# Benchtop spin coater for photoresist

**Who and why**
- University and pilot-line cleanrooms coat single wafers by hand. They need even resist films without a full coating track.
- The product is a benchtop machine that holds a wafer by vacuum and spins it in a lidded bowl, run from a touch panel.

**Volume and cost**
- 120 machines a year
- Build cost at most $7,000; tooling at most $10,000 in all

**Performance**
- 200 mm wafers (SEMI M1), 25 an hour
- At least 5,000 rpm, reached at 20,000 rpm/s with a wafer on

**Size and mass**
- At most 700 mm wide, 450 deep and 440 high, lid shut at any setting, without hoses
- At most 25 kg

**Lid**
- Height over the bowl rim set by hand, 10 to 20 mm, and levelled
- Lifts with at most 25 N, opens at least 105° and stays put from 45° up
- Survives a 50 N push on its edge when open

**Safety**
- No finger reaches the spinning wafer past the shut lid (ISO 13857)
- Wafer stops within 0.5 s of the lid opening, and within 2 s of a power failure
- Wafer stays held through a power failure

**Environment and cleaning**
- 18 to 25 °C; photoresist, PGMEA and acetone, as liquid and vapour
- Solvent vapour kept away from the electrics
- The bowl surface level with the wafer comes out without tools for washing

**Connections, fixed by the room**
- 115 V through an IEC C14 inlet, at most 7 A
- House vacuum, 68 to 85 kPa below atmosphere, in 6 mm tube
- Drain hose on a 19.05 mm tube end, exhaust hose on a 25.4 mm one

The designer's answer:

## What a 200 mm wafer asks of the drive

The wafer weighs 53 g, so its inertia is ½ × 0.053 × 0.1² = 2.65 kg cm². I allow 1.7 for rotor, pulleys, spindle and chuck, about 4.3 in all. At 20,000 rpm/s (2,094 rad/s²) that takes 0.9 N m.

A stock 200 W servo gives 1.9 N m at its peak. At its top speed of 6,000 rpm, 800 W of peak power still leaves 800 / 628 = 1.27 N m. Stopping from there in 0.25 s takes 4.3 × 10⁻⁴ × 628 / 0.25 = 1.1 N m, so the same motor can brake. Each stop sheds 85 J. At 25 an hour that averages 0.6 W, little for a 50 W braking resistor.

## Bowl on the left, electrics on the right

The bowl cabinet is 342 mm wide and 326 deep; the electrics fill a console 287 wide. Side by side they take 629 mm. With the console turned and set in front of the bowl, the depth would be 326 + 287 = 613 mm, against 450 allowed.

This layout also gives one wall between the bowl and the console's electrics. Motor, vacuum valve and switches stay on the bowl's side, beneath the welded deck and bowl. The cabinet's right side stands on a sponge gasket, and cables pass it in split sealing grommets. The console's fan blows inward, so air leaks toward the bowl side. The base is closed under the electrics and has 26 slots under the drive, where heavy vapour could otherwise gather.

## Motor beside the spindle

Vacuum has to enter the spindle, and the simplest place is its lower end. A motor in line would occupy that end. Its 80 mm body and 30 mm shaft, hung below the spindle nut, would also raise the machine by 46 mm, from 395 mm to just past the limit of 440, before a coupling or a seal has any room. A hollow-shaft motor avoids the side entry but is a costly special.

So the servo stands beside the spindle and drives it 1:1 through a 15 mm toothed belt with 40-tooth pulleys. It slides 9 mm to fit and tension the belt.

The spindle is 420 stainless, 210 mm long with a 4 mm bore. It is gun drilled first, then turned and ground on centres in that bore. Its two main bearings stand 55 mm apart, and a wave spring preloads the upper one with 50 N. A wafer placed 1 mm off centre pulls with only 0.053 × 0.001 × 628² = 21 N. The seal's journal is 8 mm and hardened. A small pilot bearing in the seal's own bore centres the seal block on it.

## Holding the wafer without power

The acetal chuck is 100 mm across, so the wafer overhangs by 50 mm and resist is not sucked under it. At 70 kPa, the area inside the 86 mm O-ring gives 0.07 × π/4 × 86² = 407 N.

A valve that springs back to venting would release a spinning wafer when power fails. A latching valve with two coils stays where it is, and the amplifier's resting contacts short the motor to stop it.

## Catching resist

The bowl is 304, spun from 1.2 mm sheet, 273 mm inside, and welded into a deck whose raised walls keep spills. A thermoformed HDPE liner covers its wall and cone. An aluminium ring weighs the liner down. Both lift out by hand.

A standpipe round the spindle rises 48 mm above the sump floor, and the chuck's skirt hangs 6 mm over it. What still passes falls into a gutter with its own outlet, above the belt.

## A lid that adjusts but keeps fingers out

Three M5 thumb screws hang the lid from a yoke, so they set its height and level it. They give 0 to 21 mm over the bowl ring. A plain lid raised that far would leave a slot for fingers. An 18 mm skirt therefore dips into the ring's 260 mm bore with 4 mm of radial gap. At the highest setting, with the ring centred, the slot between the bevelled edges is (4 + 3.2 + 1) / √2 = 5.8 mm wide and 36 mm from the wafer; ISO 13857 asks 20 mm for slots up to 8 mm. The loose ring can sit 1.4 mm to one side, which widens the slot to 6.8 mm. The blocks that carry the lid stop it there, as their washers meet the yoke. They are 11 mm high; 9 mm ones would let the lid rise to 23 mm and the slot grow to 8.2.

The pane is 3 mm polycarbonate, because a bursting wafer carries ½ × 2.65 × 10⁻⁴ × 628² = 52 J and acrylic would shatter. Its faces are hard-coated against solvent and covered with clear self-adhesive FEP film.

Gas springs would need room beside the bowl. Two friction inserts in the hinge do the work instead: 1.8 N m against closing and 1.0 against opening. The lid's weight gives an estimated 2.1 N m, so lifting at the lever takes (2.1 + 1.0) / 0.165 = 19 N. Past upright, the yoke meets the hinge block at 115°.

Each of the two rest posts carries a magnet over its own reed switch. A safety relay orders the quick stop, then removes the motor's torque 0.5 s later.

## Making 120 a year

At this volume and tooling budget, press dies and injection moulds are out.
- **Shells, deck, panels:** laser cut, and folded where they need bends. The shells are 1.2 mm 304, welded and brushed.
- **Base:** 5 mm aluminium. Steel of that thickness would add about 4.6 kg and take the upper mass estimate past 25 kg.
- **Bowl and liner:** spinning and thermoforming need only simple formers. The liner's wall leans 3° to release.
- **Rings, spindle, housing, chuck, thumb screws:** turned, with bearing seats cut in one chucking.
- **Yoke, drive plate, blocks:** milled aluminium, anodised where solvent reaches.

Motor, amplifier, supply, safety relay, touch panel, valve, bearings, belt and hinge inserts are catalogue parts.

## Building from the base up

1. Feet, ribs and posts go on the base.
2. Spindle cartridge, motor and belt are assembled on the drive plate, which is lowered onto the posts. The seal block follows from below.
3. The vacuum manifold and electrics are fitted and wired while the floor is open.
4. The welded cabinet drops over the spindle, centred by a setting sleeve. Its cables are then plugged.
5. The console's hooks drop behind screws in the cabinet. It is plugged through the open rear, and the rear panels close both.
6. Liner, cowl, ring, chuck and lid go on last. The lid is levelled, and earth, leaks, interlocks and speed are tested.

## Check against the brief

- **Cost and tooling:** not costed. The stock servo with a belt, catalogue electrics and die-free processes serve them. Quotes must be held against the $7,000 and $10,000 before release.
- **200 mm wafers:** met; the narrowest passage is the ring's 260 mm bore.
- **25 an hour:** to be tested with real recipes.
- **Speed and acceleration:** 6,000 rpm, and torque for 20,000 rpm/s up to that speed, by calculation. To be tested, with the drive's first resonance, estimated near 7,800 rpm.
- **Size:** met at 629 × 401 × 395 mm with the lid at its highest. The open lid leans out behind the rear fittings, so the machine can't stand tight against a wall.
- **Mass:** estimated at 18 to 21 kg; to be weighed.
- **Lid height:** met, 0 to 21 mm. Ten millimetres take 12.5 turns on each screw. From 4 to 17 mm the skirt keeps the air slot at 4 mm, so height changes the airflow less than it would under a plain lid.
- **Lid opening:** met, 115°.
- **Lid force and holding:** 19 N, and holding from about 37°, both to be tested. Below that angle the lid sinks shut.
- **50 N push:** strength to be tested. It puts 50 × 0.314 = 16 N m on the hinge. Stability is missed: straight back at the lid's top, the push tips with 50 × 0.61 = 31 N m, while 18 kg at mid-depth resist with 18 × 9.81 × 0.128 = 23 N m. The rear feet must reach further back; how far depends on the centre of mass, still to be found.
- **Finger guard:** met up to the lid's stop at 21 mm, which leaves room to level it at 20 and a slot of at most 6.8 mm, but only with the loose ring in place. Without it the slot is at least √(8² + 9.4²) = 12.3 mm, which asks 120 mm. A switch must sense the ring and block the start. Met with a plug pulled too: the lid's dispensing ports are 10 mm wide and at least 41 mm from the wafer, where ISO 13857 asks 20. Ports of 12 mm would ask 80, and with the lid at its highest they would lie only 63 mm away.
- **Stopping:** 0.25 s calculated after the lid opens, under 1 s estimated without power; to be tested. Keeping hands off the wafer until it stands is missed. At 1.6 m/s a hand moves 400 mm in 0.25 s, so a second hand waiting at the rim could arrive first. The lid needs a spring-applied lock that opens only at standstill. Its place, its wiring, its release after a power cut and its cost are to be worked out.
- **Wafer held without power:** met by the latching valve while house vacuum lasts. A power cut may stop the room's pump too, so a non-return valve for 6 mm tube must go into the house line behind the machine. It has to open at 5 kPa or less, which leaves at least 68 − 5 = 63 kPa, above the 60 at which the vacuum switch closes. That it holds the wafer until standstill with the pump off is to be tested.
- **Solvents:** materials chosen for them; to be tested. The pane must not be washed in acetone. As it must also stop a bursting wafer, clear FEP film covers both faces; the film and its edges are to be tested with acetone.
- **Room at 18 to 25 °C:** the console's warming is to be measured at 25 °C.
- **Vapour:** separation to be tested, also at the motor, valve and switches in the bowl's cabinet. An exhaust alarm is missed: flow is not sensed, so a blocked hose gives no warning. A pressure switch on the exhaust must raise the alarm and block the next start. Its tap in the pipe, its setting, its cable past the bulkhead and its input on the controller board are to be worked out.
- **Cleaning:** met; the liner's 107 mm opening lifts past the 100 mm chuck. Sump and lid skirt are wiped in place.
- **Connections:** met by tube ends of 19.05 and 25.4 mm, a 6 mm push-in fitting and a C14 inlet. The rated current is 4.4 + 0.2 + 1.0 = 5.6 A; the short peak during a fast ramp is to be tested against the 7 A. Scaled from 200 W rated, the drive alone draws 4.4 × 0.9 × 524 / 200 = 10 A at 5,000 rpm. Question to the buyer: does the 7 A bind so brief a peak?

The model that follows has no lid lock, exhaust pressure switch, ring switch, non-return valve or longer-reaching rear feet yet. All hold up its release, and so do the tests of the pane's film and the non-return valve, and the question on current.

design.py (build123d, millimetres) builds the pieces and their assembly, and ends with product, the parts list, where each made piece names the folder of its shop programs. Its other words: bodies: what moves as one, the first standing still; joins: how the copies of a body hold; joints: a tree, each at 0 in the pose drawn; after: joints that move first; holds_by: the pair that keeps a setting, or hand, or load; stops: copies that meet at the end of a range; couples: gears, screws, belts and cables; order: each copy with the way it comes from, and how far; show: about six seconds of the product at work; yearly: how many are made in a year; spec: the ratings, loads, sizes and flows of such a product; drives: what moves each axis; tools: tool points with their payload; harnesses: wires and cables with their ends, holds and runs, cut to length; tolerances: datums, sizes and fits that matter, by piece. Part 1 of 7:

FILE: design.py
"""Benchtop photoresist spin coater for wafers to 200 mm. x = 0 is the seam between bowl cabinet and console, y = 0 the front."""

import math

from build123d import *


UP, DOWN = (Align.CENTER, Align.CENTER, Align.MIN), (Align.CENTER, Align.CENTER, Align.MAX)
CORNER = (Align.MIN, Align.MIN, Align.MIN)
FLIP = Rot(180, 0, 0)
TO_RIGHT, TO_LEFT, TO_REAR, TO_FRONT = Rot(0, 90, 0), Rot(0, -90, 0), Rot(-90, 0, 0), Rot(90, 0, 0)
ABOVE, BELOW, LEFT, RIGHT, FRONT, REAR = [0, 0, 1], [0, 0, -1], [-1, 0, 0], [1, 0, 0], [0, -1, 0], [0, 1, 0]

# Standards
CLEAR = {3: 3.4, 4: 4.5, 5: 5.5, 6: 6.6}  # ISO 273, medium
CAP_HEAD = {3: (5.5, 2.5), 4: (7, 3), 5: (8.5, 4), 6: (10, 5)}  # ISO 4762: across, key
BUTTON_HEAD = {3: (5.7, 1.65, 2), 4: (7.6, 2.2, 2.5)}  # ISO 7380: across, high, key
SUNK_HEAD = {3: (6.72, 2), 4: (8.96, 2.5), 5: (11.2, 3)}  # ISO 10642: across, key
PAN_HEAD = {3: (5.6, 2.4, 3)}  # ISO 7045: across, high, cross recess
NUT = {3: (5.5, 2.4), 4: (7, 3.2), 8: (13, 4)}  # ISO 4032, and ISO 4035 for M8: flats, high
SPRING_WASHER, PLASTIC_WASHER = (4.6, 7.6, 0.9), (3.2, 7, 0.5)  # DIN 127 B M4 pressed flat, and M3: bore, outside, thick
CLINCH = {3: (6.3, 1.5, 4.2), 4: (7.9, 2, 5.4)}  # self-clinching nuts: across, high, hole
CLINCH_SHANK = 0.9
PORT_D, PORT_PITCH, PORT_DEEP = 9.73, 0.907, 8  # ISO 228 G1/8
EDGE, FINE_EDGE = 0.5, 0.3
PIN_PRESS, TUBE_PRESS, PLUG_PRESS, PLUG_BEAD_PRESS = 0.03, 0.04, 0.2, 0.4  # interference on the diameter
FACE_GROOVE = (2.6, 1.6)  # for an O-ring cord of 2: wide, deep
GASKET_T, GASKET_FITTED = 6, 4.2  # closed-cell EPDM sponge, free and squeezed

# Shells; brushed, with the free edges broken
SHEET, BEND_R = 1.2, 4
SHEET_EDGE = 0.2
RELIEF = 0.3
SKIRT_Z, DEPTH = 25, 326
CABINET_W, CABINET_TOP = 342, 309
RIM_W, RIM_T = 10, 3
RIM_Z = CABINET_TOP - RIM_T
RETURN_W, BULKHEAD_RETURN_W = 20, 36  # rear flanges
BULKHEAD_Y = 130  # the welded seam lies behind the console
DECK_Z, DECK_T, DECK_BEND_R = 287, 1.5, 3
DECK = (CABINET_W - 2 * (RIM_W - DECK_T), DEPTH - 2 * (RIM_W - DECK_T))
AXIS_X, AXIS_Y = -CABINET_W / 2, DEPTH / 2
CONSOLE_W, CONSOLE_TOP, SEAM = 287, 305, 0.6
KNEE_Z, SLOPE = 141, 45
NOSE_D, NOSE_WALL, NOSE_Y = 48.3, 3.7, 106  # 1 1/2 inch pipe
NOSE_R = NOSE_D / 2
NOSE_Z, DOME_X = CONSOLE_TOP - NOSE_R, CONSOLE_W - NOSE_R
DOME_BORE, DOME_BORE_DEEP = 32, 13
SLOPE_TOP = KNEE_Z + NOSE_Y * math.tan(math.radians(SLOPE))
RISER_TOP, HOOD_LIP = 291, 13
CONSOLE_MID = CONSOLE_W / 2
LENS_L, LENS_H, LENS_SEAT, LENS_SUNK, LENS_BEVEL, LENS_GLUE = 130, 27.5, 17, 0.8, 0.8, 0.1
GROOVE_L, GROOVE_D, GROOVE_DEEP, GROOVE_ANGLE = 148, 10, 2, 73  # stylus rest
RECESS_L, RECESS_W, RECESS_DEEP, RECESS_ANGLE = 27, 3, 0.6, 56
BADGE_L, BADGE_H, BADGE_T, BADGE_BEVEL, BADGE_AT = 81, 52, 4, 1.5, (-290.5, 0, 51.5)
GROMMET_HOLE, GROMMET_PITCH, GROMMET_D, GROMMET_BARB_D, GROMMET_LIP = 20, 8, 25, 21.6, 2
GROMMETS = [(292, 171, 0), (228, 72, 0), (304, 255, 90)]  # y, z and turn in the bulkhead, all in reach from the rear: motor, vacuum, lid switches
BULKHEAD_GASKET_W = 12

# Base
BASE_Z, BASE_T, BASE_INSET, BASE_CORNER_R = 27, 5, 2, 4
BASE_TOP = BASE_Z + BASE_T
BULKHEAD_TOE, BASE_NOTCH_W = 12, 10
VENT_L, VENT_W, VENT_PITCH, VENTS, VENT_ROW_PITCH = 46, 7, 12, 13, 176
FOOT_D, FOOT_SOLE, FOOT_CONE_D, FOOT_CONE, FOOT_BALL_D, FOOT_HEX_Z, FOOT_H = 36, 7, 31, 13, 16, 15, 59
FOOT_INSET_X, FOOT_INSET_Y = 44, 35
FEET = [(x, y) for y in (FOOT_INSET_Y, DEPTH - FOOT_INSET_Y) for x in (FOOT_INSET_X - CABINET_W, CONSOLE_W - FOOT_INSET_X)]
TAB_W, TAB_LEG, TAB_HOLE = 30, 20, 12
CABINET_TABS = [  # x, y, heading: beside the feet, the ribs' ends and the drive's posts, so that the walls carry the base
    *[(x, SHEET, 90) for x in (-315, -229, -35)], *[(SHEET - CABINET_W, AXIS_Y + y, 0) for y in (-100, 0, 100)], *[(-SHEET, AXIS_Y + y, 180) for y in (-50, 50)]]
CONSOLE_TABS = [*[(x, SHEET, 90) for x in (40, 220)], *[(CONSOLE_W - SHEET, AXIS_Y + y, 180) for y in (-135, 135)]]
CONSOLE_TIES = [(SHEET, 120), (NOSE_Y + SHEET, 268)]  # y and z of the hooks that hold the seam shut
TIE_HEAD, TIE_SHOULDER, TIE_THREAD_L = (8.5, 2.4), (5.5, 2), 6  # DIN 923 M4
HOOK_SLOT_W, HOOK_LEAD_IN = 6, 2

# Rear panels
PANEL_T, PANEL_INSET, PANEL_SCREW_INSET, PANEL_SPLIT_X, PANEL_CORNER_R = 2, 1, 12, -19, 2
REAR_Y = DEPTH + PANEL_T
PANEL_FOOT, PANEL_FOOT_L, PANEL_FOOT_PITCH = 20, 190, 120
PANEL_FOOT_SCREWS = [(AXIS_X + side * PANEL_FOOT_PITCH / 2, DEPTH - PANEL_SCREW_INSET) for side in (-1, 1)]
PANEL_SCREW_Z = (50, 160, 268)
CABINET_PANEL_SCREWS = [(x, z) for x in (PANEL_SCREW_INSET - CABINET_W, PANEL_SPLIT_X - 8) for z in PANEL_SCREW_Z]
BULKHEAD_PANEL_SCREWS = [(PANEL_SPLIT_X + 8, z) for z in PANEL_SCREW_Z]
CONSOLE_PANEL_SCREWS = [*[(CONSOLE_W - PANEL_SCREW_INSET, z) for z in PANEL_SCREW_Z], (CONSOLE_MID, CONSOLE_TOP - PANEL_SCREW_INSET)]
PIPE_PLAY = 2
FAN_AT, INLET_AT, EARTH_AT, CABINET_EARTH_Y = (130, 235), (185, 100), (150, 100), 305
GUARD_SLOT_W, GUARD_PITCH, GUARD_SLOTS = 4, 6, 9
AIR_SLOT_L, AIR_SLOT_W, AIR_SLOT_PITCH, AIR_SLOTS, AIR_SLOTS_AT = 45, 3, 7, 14, (237, 100)

# Controls: x, and the distance up the slope from the knee
SLOPE_PLACE = Location((0, 0, KNEE_Z), (SLOPE, 0, 0))
TOUCH_AT, SWITCH_S, SWITCH_INSET = (CONSOLE_MID, 85), 76.5, 34.5
ROCKER_AT, BUTTON_AT = (SWITCH_INSET, SWITCH_S), (CONSOLE_W - SWITCH_INSET, SWITCH_S)
TOUCH_BEZEL, TOUCH_FOIL, TOUCH_SCREEN, TOUCH_FRONT, TOUCH_LAMP_AT = (146, 90), (115, 75), (81, 60), 5, (-50.5, 31)
TOUCH_CUT, TOUCH_BACK, TOUCH_WELL, TOUCH_GLASS = (134, 78), 32, 2.5, 1.2
TOUCH_CLAMP, TOUCH_HOOK, TOUCH_HOOK_LIP, TOUCH_JACK_L = (10, 40, 7), (3, 24, 3), 2, 16
ROCKER_RIM, ROCKER_KEY, ROCKER_CROWN, ROCKER_TILT = (30, 31, 2.5), (19, 21), 3.5, 15
ROCKER_CUT, ROCKER_BACK, BLADE = (25, 26), 18, (6.3, 0.8, 8)
ROCKER_BLADES = [(x, y) for y in (-6, 6) for x in (-6, 6)]
BUTTON_BASE_D, BUTTON_TOP_D, BUTTON_CAP_D, BUTTON_DISH_D, BUTTON_H = 30.5, 26, 23.5, 21.5, 10.5
BUTTON_THREAD, BUTTON_BACK, BUTTON_STROKE, BUTTON_NUT = 22, 30, 3, (29, 6)  # IEC 60947-5-1 hole of 22.3
LAMP_BOARD, LAMP_WINDOW, LAMP_SCREW_PITCH, LAMP_Z, LAMP_STANDOFF = (140, 22), (110, 12), 128, 280, 6
LAMP_PLUG = (-54, 0, 270)  # on the back: x, y, turn
BOARD_T, BOARD_CORNER_R, BOARD_HOLE = 1.6, 2, 3.2

# Bowl
BOWL_R, BOWL_FLANGE_R, BOWL_TOP = 136.5, 147, DECK_Z + SHEET
CONE_TOP, CONE_FOOT, SUMP_R, SUMP_Z = 245, 212, 58, 188
BOWL_BENDS = (3.6, 12, 5, 4.2)  # outside radii from flange to sump
STANDPIPE_D, PIPE_WALL, STANDPIPE_Z, STANDPIPE_TOP = 28, 1.5, 185.5, 236
DRAIN_D, EXHAUST_D, OUTLET_X, OUTLET_Z, OUTLET_PROUD = 18, 25, 38, 118, 34
DRAIN_STUB_D, EXHAUST_STUB_D, STUB_L = 19.05, 25.4, 50  # 3/4 and 1 inch tube ends
DRAIN_BEND_R, DRAIN_BEND, EXHAUST_BEND_R, EXHAUST_TOP = 51, 87, 51, 222
PIPE_FIT = 0.2
PORT_PLATE, PORT_PLATE_CORNER_R, PORT_SCREW_PITCH = (144, 48, 1.5), 6, 126
COWL_D, COWL_SOCKET, COWL_FIT, COWL_H, COWL_ROOF, COWL_BORE_DEEP, COWL_WINDOW_D, COWL_WINDOW_Z = 29, 8, 0.3, 17, 5, 15, 12, 8
LINER_T, LINER_FLANGE_R, LINER_R, LINER_DRAFT, LINER_LIP_R, LINER_LIP_Z, LINER_LIFT = 1.6, 146, 134, 3, 54, 204, 1.4
LINER_BENDS = (4, 12, 5)
RING_Z, RING_TOP, RING_BORE_R = BOWL_TOP + LINER_T, 296, 130
RING_SPIGOT_R, RING_SPIGOT_Z = 133, 281

# Lid: its own x runs from the spindle to the hinge
LID_TURN = 45
LID_R, LID_BORE_R, LID_Z, LID_T = 149, 124, 299, 12
LID_TOP = LID_Z + LID_T
LID_SKIRT_R, LID_SKIRT_L = 126, 18  # it swings out 2.5 as the lid opens
PANE_R, PANE_T, PANE_PLAY, PANE_SCREW_R = 129.5, 3, 0.5, 133
PANE_CLIP_W, PANE_CLIP_REACH, PANE_CLIP_T, PANE_TURN = 6.5, 8.5, 1.5, -7
HUB_R, HUB_H, HUB_EDGE_R, HUB_SCREW_R = 33, 7.5, 3, 41
HUB_FLANGE_R, HUB_FLANGE_T = 48, 7
HUB_RING, HUB_GROOVE_W, HUB_GROOVE_Z = (64, 1.5), 2, -2.2
PLUG_D, PLUG_L, PLUG_FLANGE_D, PLUG_WALL, PLUG_R, PLUG_TILT = 10, 11, 14, 0.8, 20, 15  # an open port of 10 may lie 20 from the wafer; 12 would ask 80
YOKE_Z, YOKE_T, YOKE_BORE_R, YOKE_BAR_W, YOKE_END, LEVER_END, YOKE_CORNER_R = 341, 7, 130, 15, 170, 193, 3.5
YOKE_TOP = YOKE_Z + YOKE_T
ADJUSTER_R, ADJUSTER_ANGLES, POST_R, POST_D = 139.5, (-90, 0, 90), 162, 13
ADJUSTER_D, ADJUSTER_PITCH, ADJUSTER_L, KNURL_D, ADJUSTER_HEAD = 5, 0.8, 48, 19, 5.5
KNURL_TEETH, KNURL_ANGLE, KNURL_DEEP = 36, 30, 0.3  # diamond knurl, DIN 82 RGE 1.6
TIP_D, TIP_L, CLIP_GROOVE_D, CLIP_D, CLIP_T = 4, 11.5, 3.2, 7, 0.6  # DIN 6799 3.2
LOCK_NUT_H, LOCK_NUT_NECK_D, LOCK_NUT_NECK_H, LOCK_WASHER = 13, 13, 7, (5.3, 15, 1)
LID_BLOCK, THRUST_WASHER = (19, 26, 11), (4.3, 9, 0.8)  # the block's height stops the lid 21 above the bowl ring; the washer is ISO 7089
BLOCK_TOP = LID_TOP + LID_BLOCK[2]
ADJUSTER_Z = BLOCK_TOP + THRUST_WASHER[2]
BLOCK_SCREW_PITCH, BLOCK_SCREW_SUNK, CLIP_SLOT_W, CLIP_SLOT_H = 18, 5.5, 9, 2.5
TIP_PLAY = 0.3  # end play of block and washer between shoulder and clip
CLIP_Z = LID_TOP + CLIP_SLOT_H - TIP_PLAY - CLIP_T
CLIP_GROOVE_W = 0.7
CLIP_GROOVE_TOP = CLIP_Z + CLIP_GROOVE_W - ADJUSTER_Z
TIP_HOLE, BLOCK_THREAD_L, POST_THREAD_L, LUG_THREAD_L, HINGE_THREAD_L = 4.2, 6.5, 12, 11.5, 15
LOCK_NUT_Z = YOKE_TOP + LOCK_WASHER[2]
LOCK_NUT_RUN = ADJUSTER_Z + ADJUSTER_L - LOCK_NUT_Z - LOCK_NUT_H
LOCK_NUT_LIFTS = (0, 0, LOCK_NUT_RUN)
HINGE_R, HINGE_Z, HINGE_W, LUG_R, LUG_T, KNUCKLE_R, KNUCKLE_W = 165, 327.5, 64, 12.5, 10, 10, 41
TAIL_REBATE, TAIL_REBATE_R = (10, 43, 3.5), 4  # under the yoke, between the lugs
LUG_RISE, TAIL_RISE = YOKE_Z - HINGE_Z, YOKE_Z + TAIL_REBATE[2] - HINGE_Z
LID_OPEN = math.degrees(math.atan2(TAIL_RISE, LUG_R) + math.acos(KNUCKLE_R / math.hypot(TAIL_RISE, LUG_R)))  # the yoke's tail meets the hinge block, 21 degrees past the balance
INSERT_D, INSERT_L, INSERT_FLANGE_D, INSERT_FLANGE_T = 10, 18, 12, 0.5  # the hinge's torque inserts
INSERT_SHAFT_D, INSERT_SHAFT_L, INSERT_COLLAR_D, INSERT_PLAY, LUG_BORE_DEEP = 6, 7, 9, 0.05, 7.5
LUG_GAP = (HINGE_W - KNUCKLE_W) / 2 - LUG_T
LUG_SCREW_PITCH, HINGE_SCREW_PITCH, BACKING, BACKING_CORNER = 15, 26, (30, 96, 3), 16
MAGNET, MAGNET_POCKET_D, MAGNET_SUNK, MAGNET_THREAD_L = (3, 8, 3), 8.2, 2.5, 8  # bore, outside, thick
REED, REED_FLANGE, REED_STUD_PITCH, REED_STUD_OFFSET = (28, 8, 6), (28, 20, 3), 16, 10
REED_SHIFT = 7  # the magnet stands over one blade, since a reed is blind at its middle

# Spindle and chuck
WAFER_D, WAFER_T, NOTCH = 200, 0.725, 1  # SEMI M1
CHUCK_D, CHUCK_TOP, CHUCK_RIM_T, CHUCK_HUB_D, CHUCK_HUB_Z, CHUCK_SKIRT_D, CHUCK_SKIRT_Z = 100, 273, 5, 40, 260, 35, 230
CHUCK_GROOVE_R, CHUCK_GROOVE = (14, 25, 36), (2.5, 1)
CHUCK_RING, CHUCK_RING_W, CHUCK_RING_DEEP = (86, 1.5), 2, 1.2  # a soft ring of 84, stretched to cling in its groove; 75 N press it flush
CHUCK_SCREW_L, CHUCK_SCREW_BORE, CHUCK_SCREW_Z, CHUCK_SCREW_SEAT_D, CHUCK_THREAD_L = 12, 2.5, 265, 12, 9
SPINDLE_Z, SPINDLE_TOP, SPINDLE_BORE, CENTRE_D = 50, 260, 4, (5, 7)  # the 60 degree centres: lower, upper
SPINDLE_L = SPINDLE_TOP - SPINDLE_Z
SPINDLE_NOSE_D, SPINDLE_NOSE_Z, SOCKET_Z, NOSE_FIT = 14, 237, 240, 0.04
NOSE_TIP_D, NOSE_TIP_Z, NOSE_RING, NOSE_RING_Z, NOSE_GROOVE_W = 13, 252, (10.5, 1.5), 256, 2
DRIVE_PIN_D, DRIVE_PIN_L, DRIVE_PIN_Z, DRIVE_PIN_R, DRIVE_SLOT, DRIVE_RAMP = 3, 6, 246, 4, (3.1, 8), 3.5
SOCKET_MOUTH_DEEP, SOCKET_LEAD_IN = 12.5, 1.5
JOURNAL_D, COLLAR_D, COLLAR_TOP, WAIST_D, WAIST = 15, 19, 177, 14.6, (119, 156)
LEAD_IN, RAMP, UNDERCUT_W, UNDERCUT_DEEP = (0.7, 2), 1, 1.5, 0.2
UPPER_BEARING, UPPER_BEARING_Z = (32, 9, 20.4), 160  # 6002, sealed and greased for life: outside, width, inner ring
LOWER_BEARING, LOWER_BEARING_Z = (35, 11, 21.4), 104  # 6202, shielded
COLLAR_Z, SPACER_Z = UPPER_BEARING_Z + UPPER_BEARING[1], LOWER_BEARING_Z + LOWER_BEARING[1]
ABUTMENT = (25, 34.9, 2)  # DIN 988 S 25 x 35: gives the 6202's outer ring a full shoulder
ABUTMENT_TOP = SPACER_Z + ABUTMENT[2]
PULLEY_SEAT_D, PULLEY_TOP, SEAL_JOURNAL_D, SEAL_JOURNAL_TOP = 12, 95, 8, 68.5
KEY_W, KEY_L, KEY_SUNK, KEY_Z = 4, 16, 2.5, 82  # DIN 6885 A
SPINDLE_NUT_D, SPINDLE_NUT_FACE_D, SPINDLE_NUT_H, SPINDLE_PITCH = 25, 21, 8, 1
THREAD_RELIEF_D, THREAD_RELIEF_W, THREAD_TOP = 13.4, 2.5, 102  # DIN 76 B
PRELOAD_BORE, PRELOAD_D, PRELOAD_T, PRELOAD_H, BEARING_FLOAT, SLEEVE_FIT = 26.4, 31.6, 0.4, 1.6, 0.5, 0.1
PRELOAD_Z = UPPER_BEARING_Z - PRELOAD_H
BEARING_SPACER = (JOURNAL_D + SLEEVE_FIT, COLLAR_D, UPPER_BEARING_Z - SPACER_Z)  # bore, outside, length
SPRING_SLEEVE = (PRELOAD_BORE - 2 * FINE_EDGE, UPPER_BEARING[0] - SLEEVE_FIT, PRELOAD_Z - ABUTMENT_TOP)
PLATE_TOP, PLATE_T, REGISTER_D, REGISTER_FIT = 104, 8, 52, 0.04
PLATE_Z = PLATE_TOP - PLATE_T
HOUSING_D, HOUSING_Z, HOUSING_TOP, HOUSING_NECK_D, HOUSING_NECK_TOP, HOUSING_NECK_BORE, HOUSING_RECESS = 46, 100.4, 173, 26, 176, 19.5, (25, 1)
HOUSING_HEAD_D, HOUSING_FLANGE_D, HOUSING_FLANGE_T, HOUSING_ROOT_R, HOUSING_SCREW_R = 37, 74, 10, 2, 31
RETAINER_D, RETAINER_BORE, RETAINER_Z, RETAINER_T, RETAINER_SCREW_R, RETAINER_THREAD_L = 51, 29, 96, 4, 21.75, 9
SLINGER_D, SLINGER_T, SLINGER_BEVEL, SLINGER_LIP, SLINGER_LIP_BORE = 34, 6, 3, 3, 28
GUTTER_BORE, GUTTER_GLUE, GUTTER_Z, GUTTER_FLOOR, GUTTER_SPOUT, GUTTER_SPOUT_W, GUTTER_PORT_Z = 42, 0.1, 149, 155, 34, 16, 8
GUTTER_MOUTH, GUTTER_BORE_DEEP, GUTTER_H = 35, 31, SUMP_Z - SHEET - GASKET_FITTED - GUTTER_Z
UNION_THREAD, UNION_FLATS, UNION_HEAD, UNION_NUT_H, UNION_ENDS, UNION_COLLAR, UNION_RISE, UNION_HOLE = 14, 17, 5, 4, (13, 19), 2.5, 8, 24  # ends: inside, outside

# Drive
MOTOR_X, MOTOR_SLACK, MOTOR_TAKE_UP, MOTOR_FIT = 90, 7, 2, 0.2
PLATE_X, PLATE_L, PLATE_W, PLATE_CORNER_R = 39, 214, 92, 10
RIB_W, RIB_H, RIB_WALL, RIB_L, RIB_SCREW_PITCHES = 25, 25, 2, 276, (164, 256)  # stock channel
RIB_FLOOR = BASE_TOP + RIB_WALL
DRIVE_POST_D, DRIVE_POST_H, DRIVE_POST_THREAD_L = 16, PLATE_Z - RIB_FLOOR, 17
DRIVE_POST_PITCH = (PLATE_L - 2 * PLATE_CORNER_R, PLATE_W - 2 * PLATE_CORNER_R)
DRIVE_POSTS = [(PLATE_X + i * DRIVE_POST_PITCH[0] / 2, j * DRIVE_POST_PITCH[1] / 2) for i in (-1, 1) for j in (-1, 1)]
MOTOR_WASHER = (5.3, 10, 1)  # ISO 7089
BELT_GUARD_X, BELT_GUARD_L, BELT_GUARD_H, BELT_GUARD_SCREW_PITCH, BELT_GUARD_THREAD_L = 42, 168, 45, 128, 7
BELT_GUARD_APRON, BELT_GUARD_NOTCH_L, BELT_GUARD_NOTCH_W, BELT_GUARD_TIE = 70, 17, 10, (-55, 72)
MOTOR_SQUARE, MOTOR_L, MOTOR_FLANGE_T, MOTOR_SCREW_R, MOTOR_SPIGOT_D, MOTOR_SPIGOT_H = 60, 80, 7.5, 35, 50, 3
MOTOR_SHAFT_D, MOTOR_SHAFT_L, MOTOR_KEY_W, ENCODER_SQUARE, ENCODER_L, MOTOR_PLUG, MOTOR_PLUGS = 14, 30, 5, 56, 17, (18, 20, 18), (48, 71)
PULLEY_TEETH, PULLEY_D, PULLEY_FACE, PULLEY_FLANGE_D, PULLEY_FLANGE_T, PULLEY_HUB_D, PULLEY_HUB_L = 40, 37.44, 16.3, 42, 1.2, 28, 7.5  # HTD 3M
PULLEY_GROOVE_W, PULLEY_GROOVE_DEEP, SET_SCREW_L = 2, 1.28, 5
BELT_PITCH, BELT_TEETH, BELT_W, BELT_BACK, BELT_LAND = 3, 100, 15, 0.8, 0.38
BELT_TOOTH = [(0.35, 1.15), (0.65, 0.94), (0.88, 0.55), (1, 0)]
BELT_Z = PULLEY_TOP - PULLEY_HUB_L - PULLEY_FLANGE_T - PULLEY_FACE / 2

# Vacuum
SEAL_D, SEAL_W = 22, 7  # DIN 3760
PILOT_BEARING, SEAL_SEAT_D, SEAL_SEAT_DEEP = (SEAL_D, 7, 12.5), SEAL_D - 0.02, 15  # 608, above the seal in the same M7 bore
SEAL_BLOCK, SEAL_SCREW_PITCH, SEAL_CHAMBER_D, SEAL_FLOOR, SEAL_PORT_Z, SEAL_THREAD_L = (30, 44, 40), 32, 14, 17, 19, 9
SEAL_TURN = -100  # its port looks along the hatch
PILOT_BEARING_Z, SEAL_Z = BASE_Z + SEAL_BLOCK[2] - PILOT_BEARING[1], BASE_Z + SEAL_BLOCK[2] - SEAL_SEAT_DEEP
HATCH, HATCH_X, SEAL_COVER, SEAL_COVER_SCREW_PITCH = (152, 86), MOTOR_X / 2, (166, 114, 2), (140, 100)
GALLERY_D, BLOCK_CORNER_R = 4, 2
MANIFOLD, MANIFOLD_AT, MANIFOLD_BORES = (48, 88, 38), (AXIS_X, 354, 25), (7, 8, 7)
MANIFOLD_Y, MANIFOLD_STEP_Y, VALVE_Y, VALVE_A_X, VALVE_P_X, DIP_X = -20, -29, -48, -15, -5, 6  # from the jar's axis
MANIFOLD_STEP, CHUCK_PORT_Z, HOUSE_PORT_Z, SWITCH_PORT_Z = BASE_TOP - MANIFOLD_AT[2], 19, 20, 29  # from the jar's seat
MANIFOLD_SCREW_PITCH, MANIFOLD_THREAD_L, VALVE_THREAD_L = 32, 8, 10
JAR_THREAD, JAR_PITCH, JAR_THREAD_L, JAR_RELIEF_D, JAR_RELIEF_W, JAR_TAPPED, JAR_SOCKET = 36, 1.5, 8, 33.7, 2.5, 9.5, 12
JAR_D, JAR_CUP_D, JAR_BORE, JAR_H, JAR_FLOOR, JAR_GRIP, JAR_RING = 48, 34, 29, 16, 2.5, 7, (39, 2)
DIP_D, DIP_L, DIP_SEAT = 6, 8, 3
VALVE, VALVE_COIL_D, VALVE_COIL_H, VALVE_SCREW_PITCH, VALVE_ORIFICE = (32, 30, 16), 20, 30, 26, 3
PLUNGER_D, PLUNGER_L, VALVE_SEAT_Z, VALVE_STROKE, VALVE_RING, VALVE_RING_SEAT = 8, 24, 5, 1.5, (5, 1.5), 1.15
VACUUM_SWITCH_D, VACUUM_SWITCH_L = 16, 28
TUBE_D, TUBE_STOP, FITTING_FLATS, FITTING_D, FITTING_H, FITTING_THREAD_L, FITTING_BORE = 6, 2, 13, 11.8, 19, 6, 4.5
ELBOW_D, ELBOW_H, ELBOW_REACH = 12.8, 14, 21
BRACKET_T, BRACKET_FOOT, BRACKET_HOLE = 2, 26, 16

# Electrics
CARRIER_X, CARRIER_Y, CARRIER_H, CARRIER_FOOT_Y, CARRIER_FLANGE, CARRIER_FLANGE_Z = 254, (125, 275), 268, (140, 200, 260), 15, 8
CARRIER_FACE, CARRIER_STAY_Y = CARRIER_X - BRACKET_T, (195, 255)
AMPLIFIER, AMPLIFIER_SINK, AMPLIFIER_BODY_H, AMPLIFIER_SCREW_PITCH, AMPLIFIER_AT = (40, 168, 170), 51, 143, 156, (150, 165)
SUPPLY, SUPPLY_STEP, SUPPLY_SCREW_PITCH, SUPPLY_POLE_PITCH, SUPPLY_AT = (99, 82, 30), 17, (74, 62), 9.5, (228, 200)
RESISTOR, RESISTOR_CORE, RESISTOR_FOOT, RESISTOR_SCREW_PITCH, RESISTOR_AT = (50, 16, 16), (48, 11, 11), (75, 16, 2), 65, (157.5, 150)
CUT_OUT_D, CUT_OUT_H, CUT_OUT_BLADE, CUT_OUT_PITCH, RESISTOR_LEAD_PITCH = 11, 5, (4.8, 0.5, 6.5), 7, 6  # the thermal switch on the resistor
SOCKETS = {  # by its plug: along the row of pins, across it, deep
    "pluggable 5.08 2": (10.6, 15.4, 8), "pluggable 5.08 4": (20.8, 15.4, 8), "pluggable 5.08 5": (25.8, 15.4, 8), "Micro-Fit 2x4": (13.3, 7.3, 6),
    "pluggable 3.81 2": (8.8, 11.4, 6), "pluggable 3.81 5": (20.2, 11.4, 6), "pluggable 3.81 7": (27.9, 11.4, 6), "D-sub 9": (17, 8.4, 6)}
M8_SOCKET, M12_SOCKET, M12_INSERT = (8, 7), (12, 9), 8.2  # IEC 61076-2: across, deep
AMPLIFIER_SOCKETS = {  # plug, column (power at -1) and height from the middle; no two plugs are alike
    "resistor": ("pluggable 5.08 2", -1, -42), "mains": ("pluggable 5.08 4", -1, -18), "motor": ("pluggable 5.08 5", -1, 16),
    "safety": ("pluggable 3.81 7", 1, -50), "control": ("pluggable 3.81 5", 1, 0), "encoder": ("Micro-Fit 2x4", 1, 40)}
AMPLIFIER_EARTH_AT, SCREEN_PLATE, SCREEN_TIE = (-8, -62), (56, 20, 1.5), 48  # from the amplifier's middle
TOUCH_PLUGS, TOUCH_BOSS = ("pluggable 3.81 2", "D-sub 9"), (31, 14, 4)
FILTER, FILTER_FOOT, FILTER_SCREW_PITCH, FILTER_AT = (50, 45, 28), (74, 14, 1), 63, (190, 250)
RAIL_W, RAIL_H, RAIL_WEB, RAIL_T = 35, 7.5, 27, 1  # IEC 60715 TH 35-7.5
RAIL_L, RAIL_SCREW_PITCH, RAIL_AT, RAIL_GRIP, RAIL_LIP, RAIL_PLAY = 140, 100, (82, 258), 5.5, 1.5, 0.2
TERMINAL, CONTACTOR, BREAKER = (10.4, 48, 37, 33, 47.5), (45, 58, 56.5, 35, 78.5), (17.8, 85, 49.5, 45, 73.5)  # width; length and height of shoulders, and of nose
END_STOP, END_STOP_SCREW_L, END_PLATE = (8, 44, 20, 24, 35), 25, (2.2, *TERMINAL[1:])
SAFETY_RELAY, SAFETY_PITCH, SAFETY_TIER_Z = (22.5, 100, 100.5, 80, 120.5), 5, (54, 72, 90)
RAIL_ROW = [END_STOP, SAFETY_RELAY, *[TERMINAL] * 3, END_PLATE, CONTACTOR, BREAKER, END_STOP]  # 24 V at the left, mains at the right; the terminals are earth, neutral and live
TERMINAL_WAY_Z, CONTACTOR_WAY_Z, COIL_WAY_Z, BREAKER_WAY_Z, CONTACTOR_PITCH = 22, 34, 14, 30, 10
TERMINAL_WAY_D, CONTACTOR_WAY_D, BREAKER_WAY_D, WAY_DEEP, WELL_D, WELL_DEEP = 3.6, 5, 7, 14, 7, 8
DUCT, DUCT_WALL, DUCT_SCREW_PITCH, DUCT_AT = (180, 25, 40), 1.5, 150, (130, 184)
DUCT_SLOT_W, DUCT_SLOT_Z, DUCT_SLOT_PITCH, DUCT_SLOTS = 4, 8, 10, 17
DUCT_COVER_T, DUCT_COVER_SKIRT, DUCT_CATCH, DUCT_CATCH_H = 1.2, 5, 0.5, 2
CONTROLLER, CONTROLLER_SCREW_PITCH, CONTROLLER_STANDOFF, CONTROLLER_AT = (140, 90), (65, 80), 10, (125, 85)
CONTROLLER_HOLES = [(i * CONTROLLER_SCREW_PITCH[0], j * CONTROLLER_SCREW_PITCH[1] / 2) for i in (-1, 0, 1) for j in (-1, 1)]
PLUG_X, PLUG_Y = CONTROLLER[0] / 2 - 8, CONTROLLER[1] / 2 - 8
CONTROLLER_PLUGS = {  # upright headers: x, y, turn
    "supply": (45, PLUG_Y + 1, 0), "amplifier": (21.5, PLUG_Y, 0), "fan": (-14, PLUG_Y, 0), "lamp": (-40, PLUG_Y, 0), "valve": (-PLUG_X, 18, 90), "vacuum switch": (-PLUG_X, 0, 90),
    "safety relay": (-PLUG_X, -13.5, 90), "contactor": (-32, -PLUG_Y, 180), "panel supply": (-12, -PLUG_Y, 180), "panel serial": (42, -PLUG_Y, 180), "button": (PLUG_X, -16, 270)}
PLUG_PITCH = 2.5  # JST XH and XA
EYE_D, EYE_HOLE, EYE_T, EYE_NECK, EYE_BARREL_D, EYE_BARREL_L = 8, 4.3, 0.75, 7, 3.3, 5
INLET_FLANGE, INLET_CUT, INLET_BACK, INLET_SCREW_PITCH = (31, 36, 3), (27.5, 32), 24, 40  # IEC 60320 C14
INLET_PINS = [(-7, 3), (7, 3), (0, 7)]
FAN_SQUARE, FAN_T, FAN_SCREW_PITCH, FAN_FLANGE, FAN_BORE, FAN_HUB_D, FAN_BLADES, FAN_STRUT = 60, 25, 50, 4, 57, 31, 7, 3

# Wiring
MAINS_WIRE, LOW_WIRE, HOT_WIRE = "1 mm2", "AWG22", "AWG22 PTFE"
PAIR_CABLE, SIGNAL_CABLE, MOTOR_CABLE = 4, 5, 6  # over the jacket
TONGUE_T, IN_LINE = 0.8, 3  # of a ring or fork; the offset that a dressed wire takes without a corner
STRIP_BACK = (0, 11, 18)  # from the safety relay's clamps to the end of a lid cable's jacket
TIE_BRIDGE_W, TIE_SLOT, TIE_TUNNEL, TIE_CORNER_R = 5, (6, 2.5), (5.2, 1.6), 2
ANCHOR, ANCHOR_FOOT_T, ANCHOR_SCREW = (20, 10, 5), 2, 10
MOUNT_SQUARE, MOUNT_FOOT_T, MOUNT_H = 19, 1.5, 4.5
FRONT_LANE_Y, SIDE_LANE_X = 31, 28  # the 24 V loom's way round the controller board
ANCHORS_AT = {  # on the base: x, y, heading
    "button": (160, FRONT_LANE_Y, 180), "front": (70, FRONT_LANE_Y, 180), "corner": (SIDE_LANE_X, 90, 90), "fork": (SIDE_LANE_X, 135, 90), "relay": (SIDE_LANE_X, 170, 90),
    "coil": (85, 208, 0), "cut-out": (100, 138, 180), "resistor": (85, 151, 0), "neutral": (157, 284, -90)}
CARRIER_TIES = {"rocker": (263, 120, ABOVE), "supply": (237.5, 105, ABOVE), "24 V high": (210, 105, BELOW), "24 V low": (160, 60, FRONT)}  # y, z, heading
HOOD_MAINS_Z, HOOD_LANE_X, HOOD_CLIMB, LID_LANE_Y, RISER_Y = 105, 55, 0.5, 307, 165
MAINS_PAIR_AT, HOOD_PAIR_AT, FAN_PAIR_AT = (243, 298, 178), (16, 252, 228), (20, 270, 198)  # the plugs that part hood and rear panel from the base
BONDS_AT = [(x, 314) for x in (90, 228, 157)]  # earth screws in the bare base: rail, console, rear panel


def half_section(points):
    """The outline (radius, height) of a round piece."""
    with BuildSketch(Plane.XZ) as section:
        with BuildLine():
            Polyline(*points, close=True)
        make_face()
    return section.sketch


def folded(plane, points, thickness, radii):
    """The section of a bent sheet: one face runs through the points, the metal lies on its left; radii are outside."""
    points = [Vector(p) for p in points]
    ways = [(b - a).normalized() for a, b in zip(points, points[1:])]
    lefts = [Vector(-way.Y, way.X) for way in ways]
    shifts = [lefts[0], *[(a + b) / (1 + a.dot(b)) for a, b in zip(lefts, lefts[1:])], lefts[-1]]
    backs = [p + shift * thickness for p, shift in zip(points, shifts)]
    with BuildSketch(plane) as section:
        Polygon(*points, *reversed(backs), align=None)
        for k, radius in enumerate(radii, 1):
            outer, inner = (points[k], backs[k]) if ways[k - 1].cross(ways[k]).Z > 0 else (backs[k], points[k])
            fillet(section.vertices().sort_by_distance(outer)[0], radius)
            fillet(section.vertices().sort_by_distance(inner)[0], radius - thickness)
    return section.sketch


def holes(places, diameter, depth):
    """Holes that run along -z of each place."""
    with Locations(*places):
        Cylinder(diameter / 2, depth, align=DOWN, mode=Mode.SUBTRACT)


def ring_groove(root, outside, z, width):
    """A groove round the z axis between two diameters, from z up."""
    with BuildSketch(Plane.XY.offset(z)) as ring:
        Circle(outside / 2)
        Circle(root / 2, mode=Mode.SUBTRACT)
    extrude(ring.sketch, width, mode=Mode.SUBTRACT)


def rims(part, *circles):
    """The round edges of these diameters and heights."""
    return [edge for edge in part.edges().filter_by(GeomType.CIRCLE) if any(math.dist((2 * edge.radius, edge.arc_center.Z), circle) < 1e-4 for circle in circles)]


def break_edges(sheet, thickness, size, free=lambda middle: True):
    """Bevels the free edges round both faces of a sheet; a size of 0 leaves them as cut. Holes for screws and clinch parts stay square."""
    normals = {}
    for face in sheet.faces():
        for edge in face.edges():
            normals.setdefault(edge, []).append(face.normal_at(edge @ 0.5))
    square = [edge for edge, sides in normals.items() if sides[0].get_angle(sides[-1]) > 45 and abs(edge.length - thickness) > 1e-3]
    if size:
        chamfer([edge for edge in square if free(edge @ 0.5) and not (edge.is_closed and 2 * edge.radius < CLEAR[6])], size)


def block(low, high, mode=Mode.ADD):
    """A box between two corners."""
    with Locations(low):
        Box(*[b - a for a, b in zip(low, high)], align=CORNER, mode=mode)


def hexagon(flats, z=0):
    with BuildSketch(Plane.XY.offset(z)) as outline:
        RegularPolygon(flats / 2, 6, major_radius=False)
    return outline.sketch


def circle_of(radius, count, z=0, start=0):
    return [Rot(0, 0, start + 360 * k / count) * Pos(radius, 0, z) for k in range(count)]


def corners_of(length, width, z=0):
    return [Pos(i * length / 2, j * width / 2, z) for i in (-1, 1) for j in (-1, 1)]


def pair(middle, pitch):
    return [(middle[0] + side * pitch / 2, middle[1]) for side in (-1, 1)]


def wire_ways(unit, x, z):
    """The mouths of one pole of a unit on the rail: front, rear."""
    return [Pos(x, 0, z) * side * Pos(0, 0, unit[1] / 2) for side in (TO_FRONT, TO_REAR)]


def at(x, y, turn=0):
    """A place on a plate or a circuit board."""
    return Location((x, y, 0), (0, 0, turn))


def facing(spot, out, along):
    """A place on a wall: z points away from it, and x along the cable."""
    return Plane(spot, x_dir=along, z_dir=out).location


def tie_slots(places, thickness):
    """Two slots in a sheet leave a bridge for a cable tie; the cable runs along x of each place."""
    with Locations(*places), GridLocations(0, TIE_BRIDGE_W + TIE_SLOT[1], 1, 2):
        Box(*TIE_SLOT, thickness, align=DOWN, mode=Mode.SUBTRACT)


def at_rear(spots, y):
    return [Pos(x, y, z) * TO_REAR for x, z in spots]


# Places that several pieces share
AXIS = Pos(AXIS_X, AXIS_Y, 0)
LID = AXIS * Rot(0, 0, LID_TURN)
PANE_PLACE = LID * Pos(0, 0, LID_TOP) * Rot(0, 0, PANE_TURN)
TABS = [Location((x, y, BASE_TOP), (0, 0, heading)) for x, y, heading in CABINET_TABS + CONSOLE_TABS]
TIES = [Plane((0, y, z), x_dir=(0, 1, 0), z_dir=(1, 0, 0)).location for y, z in CONSOLE_TIES]
STAYS = [Plane((CARRIER_FACE, y, CONSOLE_TOP - SHEET), x_dir=(0, 0, -1), z_dir=(-1, 0, 0)).location for y in CARRIER_STAY_Y]
STAY_SCREWS = [(y, CONSOLE_TOP - SHEET - TAB_HOLE) for y in CARRIER_STAY_Y]

RIBS = [AXIS * at(*spot, 90) for spot in pair((PLATE_X, 0), DRIVE_POST_PITCH[0])]
GROMMET_PLACES = [Pos(0, y, z) * TO_RIGHT * Rot(0, 0, turn) for y, z, turn in GROMMETS]
GROMMET_WAYS = circle_of(GROMMET_PITCH / 2, 2, GROMMET_LIP)
RIB_POSTS = circle_of(DRIVE_POST_PITCH[1] / 2, 2)
RIB_SCREWS = [screw for pitch in RIB_SCREW_PITCHES for screw in circle_of(pitch / 2, 2)]
GUTTER_PORT = Pos(0, GUTTER_SPOUT, GUTTER_PORT_Z) * TO_REAR
PORT_SCREWS, UNION_AT = pair((AXIS_X, OUTLET_Z), PORT_SCREW_PITCH), (AXIS_X, OUTLET_Z + UNION_RISE)
COWL_WINDOWS = [Pos(0, 0, COWL_WINDOW_Z) * Rot(0, 0, turn) * TO_RIGHT * Pos(0, 0, COWL_D / 2) for turn in (90, 180)]
ADJUSTERS = [Rot(0, 0, angle) * Pos(ADJUSTER_R, 0, 0) for angle in ADJUSTER_ANGLES]
POSTS = circle_of(POST_R, 2, start=-90)
BLOCK_SCREWS = circle_of(BLOCK_SCREW_PITCH / 2, 2, start=90)
HINGE_SCREWS = circle_of(HINGE_SCREW_PITCH / 2, 2, start=90)
LUGS = [Pos(HINGE_R, 0, 0) * Rot(0, 0, turn) * Pos(0, HINGE_W / 2 - LUG_T, 0) for turn in (0, 180)]
INSERTS = [LID * lug * Pos(0, -LUG_GAP, HINGE_Z) * TO_REAR for lug in LUGS]
LUG_SCREWS = [Pos(side * LUG_SCREW_PITCH / 2, LUG_T / 2, 0) for side in (-1, 1)]
PLUG_LIFT = PLUG_FLANGE_D / 2 * math.sin(math.radians(PLUG_TILT))
PLUGS = [Pos(0, 0, HUB_H), *[place * Rot(0, PLUG_TILT, 0) for place in circle_of(PLUG_R, 4, HUB_H + PLUG_LIFT)]]
REED_STUDS = [Pos(side * REED_STUD_PITCH / 2, -REED_STUD_OFFSET, 0) for side in (-1, 1)]
REED_PLACES = [at(REED_SHIFT, -POST_R), at(REED_SHIFT, POST_R, 180)]
MOTOR_SCREWS = [Pos(MOTOR_X, 0, 0) * Pos(place.position) for place in circle_of(MOTOR_SCREW_R, 4, start=45)]
BELT_GUARDS = [at(BELT_GUARD_X, 0, turn) for turn in (0, 180)]
BELT_GUARD_HOLES = [Pos(*spot, -PLATE_T / 2) * TO_FRONT for spot in pair((0, -PLATE_W / 2), BELT_GUARD_SCREW_PITCH)]
BELT_GUARD_SCREWS = [guard * screw for guard in BELT_GUARDS for screw in BELT_GUARD_HOLES]
SEAL_PORT = Pos(0, SEAL_BLOCK[1] / 2, SEAL_PORT_Z) * TO_REAR
MANIFOLD_PORTS = [Pos(x, MANIFOLD_Y, z) * side * Pos(0, 0, MANIFOLD[1] / 2)
                  for x, z, side in ((DIP_X, CHUCK_PORT_Z, TO_FRONT), (VALVE_P_X, HOUSE_PORT_Z, TO_REAR), (VALVE_A_X, SWITCH_PORT_Z, TO_FRONT))]
GALLERIES = [abs(port.position.Y - y) + GALLERY_D / 2 for port, y in zip(MANIFOLD_PORTS, (0, VALVE_Y, 0))]
ELBOW_MOUTH = Pos(ELBOW_REACH, 0, ELBOW_H) * TO_RIGHT
MANIFOLD_SCREWS = pair((0, VALVE_Y), MANIFOLD_SCREW_PITCH)
VALVE_SEAT = Pos(VALVE_P_X, VALVE_Y, MANIFOLD[2]) * Rot(0, 0, -90)
VALVE_WAYS = [(Pos(x, VALVE_Y, MANIFOLD[2]), MANIFOLD[2] - z) for x, z in ((VALVE_A_X, SWITCH_PORT_Z), (VALVE_P_X, HOUSE_PORT_Z))]  # mouth and depth
VALVE_SCREWS = [VALVE_SEAT * place for place in circle_of(VALVE_SCREW_PITCH / 2, 2)]
LAMP_HOLES = [(side * LAMP_SCREW_PITCH / 2, 0) for side in (-1, 1)]
LAMP_SCREWS = [(CONSOLE_MID + x, LAMP_Z + y) for x, y in LAMP_HOLES]
TOUCH_CLAMPS = circle_of((TOUCH_CUT[0] - 1 + TOUCH_CLAMP[0]) / 2, 2, -SHEET - TOUCH_CLAMP[2])
TOUCH_JACKS = circle_of((TOUCH_CLAMP[1] - TOUCH_CLAMP[0]) / 2, 2, start=90)
TOUCH_SOCKETS = [Pos(x, -TOUCH_CUT[1] / 4, -TOUCH_BACK - TOUCH_BOSS[2]) * FLIP * Rot(0, 0, 90) for x in (-25, 25)]  # supply, serial
VALVE_PLUG = Pos(0, VALVE_COIL_D / 2 + M8_SOCKET[1], VALVE[2] + VALVE_COIL_H / 4) * TO_REAR
EYE_MOUTH = Pos(EYE_NECK + EYE_BARREL_L, 0, EYE_BARREL_D / 2 + 0.1) * TO_RIGHT
ANCHORS = {name: Pos(0, 0, BASE_TOP) * at(*spot) for name, spot in ANCHORS_AT.items()}
ANCHOR_SCREWS = [at(*spot) * Pos(0, ANCHOR_SCREW) for spot in ANCHORS_AT.values()]
CARRIER_BRIDGES = {name: facing((CARRIER_FACE, y, z), LEFT, along) for name, (y, z, along) in CARRIER_TIES.items()}
GUARD_BRIDGE = facing((BELT_GUARD_TIE[0], -PLATE_W / 2 - SHEET, BELT_GUARD_TIE[1] - PLATE_TOP), FRONT, LEFT)
AMPLIFIER_MOUTHS = {name: Pos(0, 0, AMPLIFIER[2]) * at(column * AMPLIFIER[0] / 5, height, 90) for name, (_, column, height) in AMPLIFIER_SOCKETS.items()}
AMPLIFIER_EARTH, SCREEN_BRIDGE = Pos(*AMPLIFIER_EARTH_AT, AMPLIFIER[2]), Pos(-SCREEN_TIE, AMPLIFIER_SOCKETS["motor"][2], AMPLIFIER[2])
SUPPLY_POLES = [Pos((SUPPLY[0] - SUPPLY_STEP) / 2, k * SUPPLY_POLE_PITCH, SUPPLY[2] / 2) for k in range(-2, 3)]  # from the rear: live, neutral, earth, 0 V, 24 V
MOTOR_SOCKETS = [Pos(0, (MOTOR_SQUARE + MOTOR_PLUG[1]) / 2, -z) * TO_REAR for z in MOTOR_PLUGS]  # power, encoder
CUT_OUT_TABS = [Pos(0, side * CUT_OUT_PITCH / 2, RESISTOR[2] + CUT_OUT_H + CUT_OUT_BLADE[2]) for side in (-1, 1)]
FILTER_TABS = corners_of(FILTER[0] / 3, FILTER[1] * 2 / 3, FILTER[2] + BLADE[2])
BUTTON_TABS = circle_of(BUTTON_THREAD / 4, 2, -BUTTON_BACK - BLADE[2])
FAN_SCREWS = [(FAN_AT[0] + i * FAN_SCREW_PITCH / 2, FAN_AT[1] + j * FAN_SCREW_PITCH / 2) for i in (-1, 1) for j in (-1, 1)]
INLET_SCREWS = pair(INLET_AT, INLET_SCREW_PITCH)
AMPLIFIER_SCREWS = [(AMPLIFIER_AT[0], AMPLIFIER_AT[1] + side * AMPLIFIER_SCREW_PITCH / 2) for side in (-1, 1)]
SUPPLY_SCREWS = [(SUPPLY_AT[0] + i * SUPPLY_SCREW_PITCH[1] / 2, SUPPLY_AT[1] + j * SUPPLY_SCREW_PITCH[0] / 2) for i in (-1, 1) for j in (-1, 1)]
RESISTOR_SCREWS, FILTER_SCREWS = pair(RESISTOR_AT, RESISTOR_SCREW_PITCH), pair(FILTER_AT, FILTER_SCREW_PITCH)
RAIL_SCREWS, DUCT_SCREWS = pair(RAIL_AT, RAIL_SCREW_PITCH), pair(DUCT_AT, DUCT_SCREW_PITCH)
TERMINAL_WAYS = [wire_ways(TERMINAL, side * TERMINAL[0] / 4, TERMINAL_WAY_Z) for side in (-1, 1)]
BREAKER_WAYS = wire_ways(BREAKER, 0, BREAKER_WAY_Z)
CONTACTOR_WAYS = [wire_ways(CONTACTOR, (pole - 1.5) * CONTACTOR_PITCH, CONTACTOR_WAY_Z) for pole in range(4)]  # the fourth is the auxiliary contact
COIL_WAYS = [wire_ways(CONTACTOR, (k + 0.5) * CONTACTOR_PITCH, COIL_WAY_Z)[0] for k in (0, 1)]
SAFETY_WAYS = [[wire_ways(SAFETY_RELAY, (pole - 1.5) * SAFETY_PITCH, z) for pole in range(4)] for z in SAFETY_TIER_Z]
PANEL_EARTH, CABINET_EARTH = at_rear([EARTH_AT], DEPTH)[0] * FLIP, Pos(0, CABINET_EARTH_Y, EARTH_AT[1]) * TO_RIGHT
CONSOLE_EARTH = at_rear([(CONSOLE_W - PANEL_SCREW_INSET, EARTH_AT[1])], DEPTH - SHEET)[0] * FLIP
CONTROLLER_SCREWS = [(CONTROLLER_AT[0] + x, CONTROLLER_AT[1] + y) for x, y in CONTROLLER_HOLES]
SEAL_SCREWS, SEAL_COVER_SCREWS = circle_of(SEAL_SCREW_PITCH / 2, 2, start=90), [at(HATCH_X, 0) * corner for corner in corners_of(*SEAL_COVER_SCREW_PITCH)]
BRACKET_SCREWS = [(CARRIER_X - BRACKET_HOLE, y) for y in CARRIER_FOOT_Y]
MANIFOLD_HOLES = [(MANIFOLD_AT[0] + x, MANIFOLD_AT[1] + y) for x, y in MANIFOLD_SCREWS]


# Base and shells


def base_outline():
    with BuildSketch() as outline:
        with Locations(((CONSOLE_W - CABINET_W) / 2, DEPTH / 2)):
            RectangleRounded(CABINET_W + CONSOLE_W - 2 * BASE_INSET, DEPTH - 2 * BASE_INSET, BASE_CORNER_R)
        with Locations((-SHEET, 0), (-SHEET, DEPTH)):  # the bulkhead's toes
            RectangleRounded(BASE_NOTCH_W, 2 * (BULKHEAD_TOE + BASE_INSET), BASE_INSET, mode=Mode.SUBTRACT)
        with Locations((AXIS_X + HATCH_X, AXIS_Y)):  # under the seal block, both pulleys and the motor's screws
            RectangleRounded(*HATCH, BASE_CORNER_R, mode=Mode.SUBTRACT)
        with Locations((AXIS_X + PLATE_X, AXIS_Y)), GridLocations(VENT_PITCH, VENT_ROW_PITCH, VENTS, 2):
            SlotOverall(VENT_L, VENT_W, rotation=90, mode=Mode.SUBTRACT)
    return outline.sketch


def make_base_plate():
    """Closed under the electrics, so that nothing hot can drop on the bench; slotted under the drive, where no heavy vapour may gather."""
    with BuildPart() as plate:
        extrude(base_outline(), -BASE_T)
        chamfer(plate.edges().filter_by(Plane.XY), EDGE)
        holes(FEET, 8, BASE_T)
        holes([(AXIS_X + x, AXIS_Y + y) for x, y in DRIVE_POSTS], CLEAR[6], BASE_T)
        holes([tab * Pos(TAB_HOLE, 0, -BASE_TOP) for tab in TABS], CLEAR[5], BASE_T)  # wide, for the welded tabs' scatter
        holes([AXIS * screw for screw in SEAL_COVER_SCREWS], 4, BASE_T)
        holes(MANIFOLD_HOLES, CLEAR[4], BASE_T)
        holes([*BRACKET_SCREWS, *FILTER_SCREWS, *RAIL_SCREWS, *DUCT_SCREWS, *ANCHOR_SCREWS, *PANEL_FOOT_SCREWS, *BONDS_AT], 4, BASE_T)
        holes([rib * screw for rib in RIBS for screw in RIB_SCREWS], 4, BASE_T)
        holes([*RESISTOR_SCREWS, *CONTROLLER_SCREWS], 3, BASE_T)
    return plate.part


def make_base_rib():
    """Two of the drive's posts stand in it, and it leads their load to the cabinet's front and rear."""
    with BuildPart() as rib:
        with BuildSketch(Plane.YZ):
            Rectangle(RIB_W, RIB_H, align=(Align.CENTER, Align.MIN))
            with Locations((0, RIB_WALL)):
                Rectangle(RIB_W - 2 * RIB_WALL, RIB_H, align=(Align.CENTER, Align.MIN), mode=Mode.SUBTRACT)
        extrude(amount=RIB_L / 2, both=True)
        with Locations((0, 0, RIB_WALL)):
            holes(RIB_POSTS, CLEAR[6], RIB_WALL)
            holes(RIB_SCREWS, CLEAR[4], RIB_WALL)
    return rib.part


def tab_section():
    return folded(Plane.XZ, [(0, TAB_LEG), (0, 0), (TAB_LEG, 0)], DECK_T, [DECK_BEND_R])


def make_shell_tab():
    with BuildPart() as tab:
        extrude(tab_section(), TAB_W / 2, both=True)
        holes([(TAB_HOLE, 0, DECK_T)], CLINCH[4][2], DECK_T)
    return tab.part
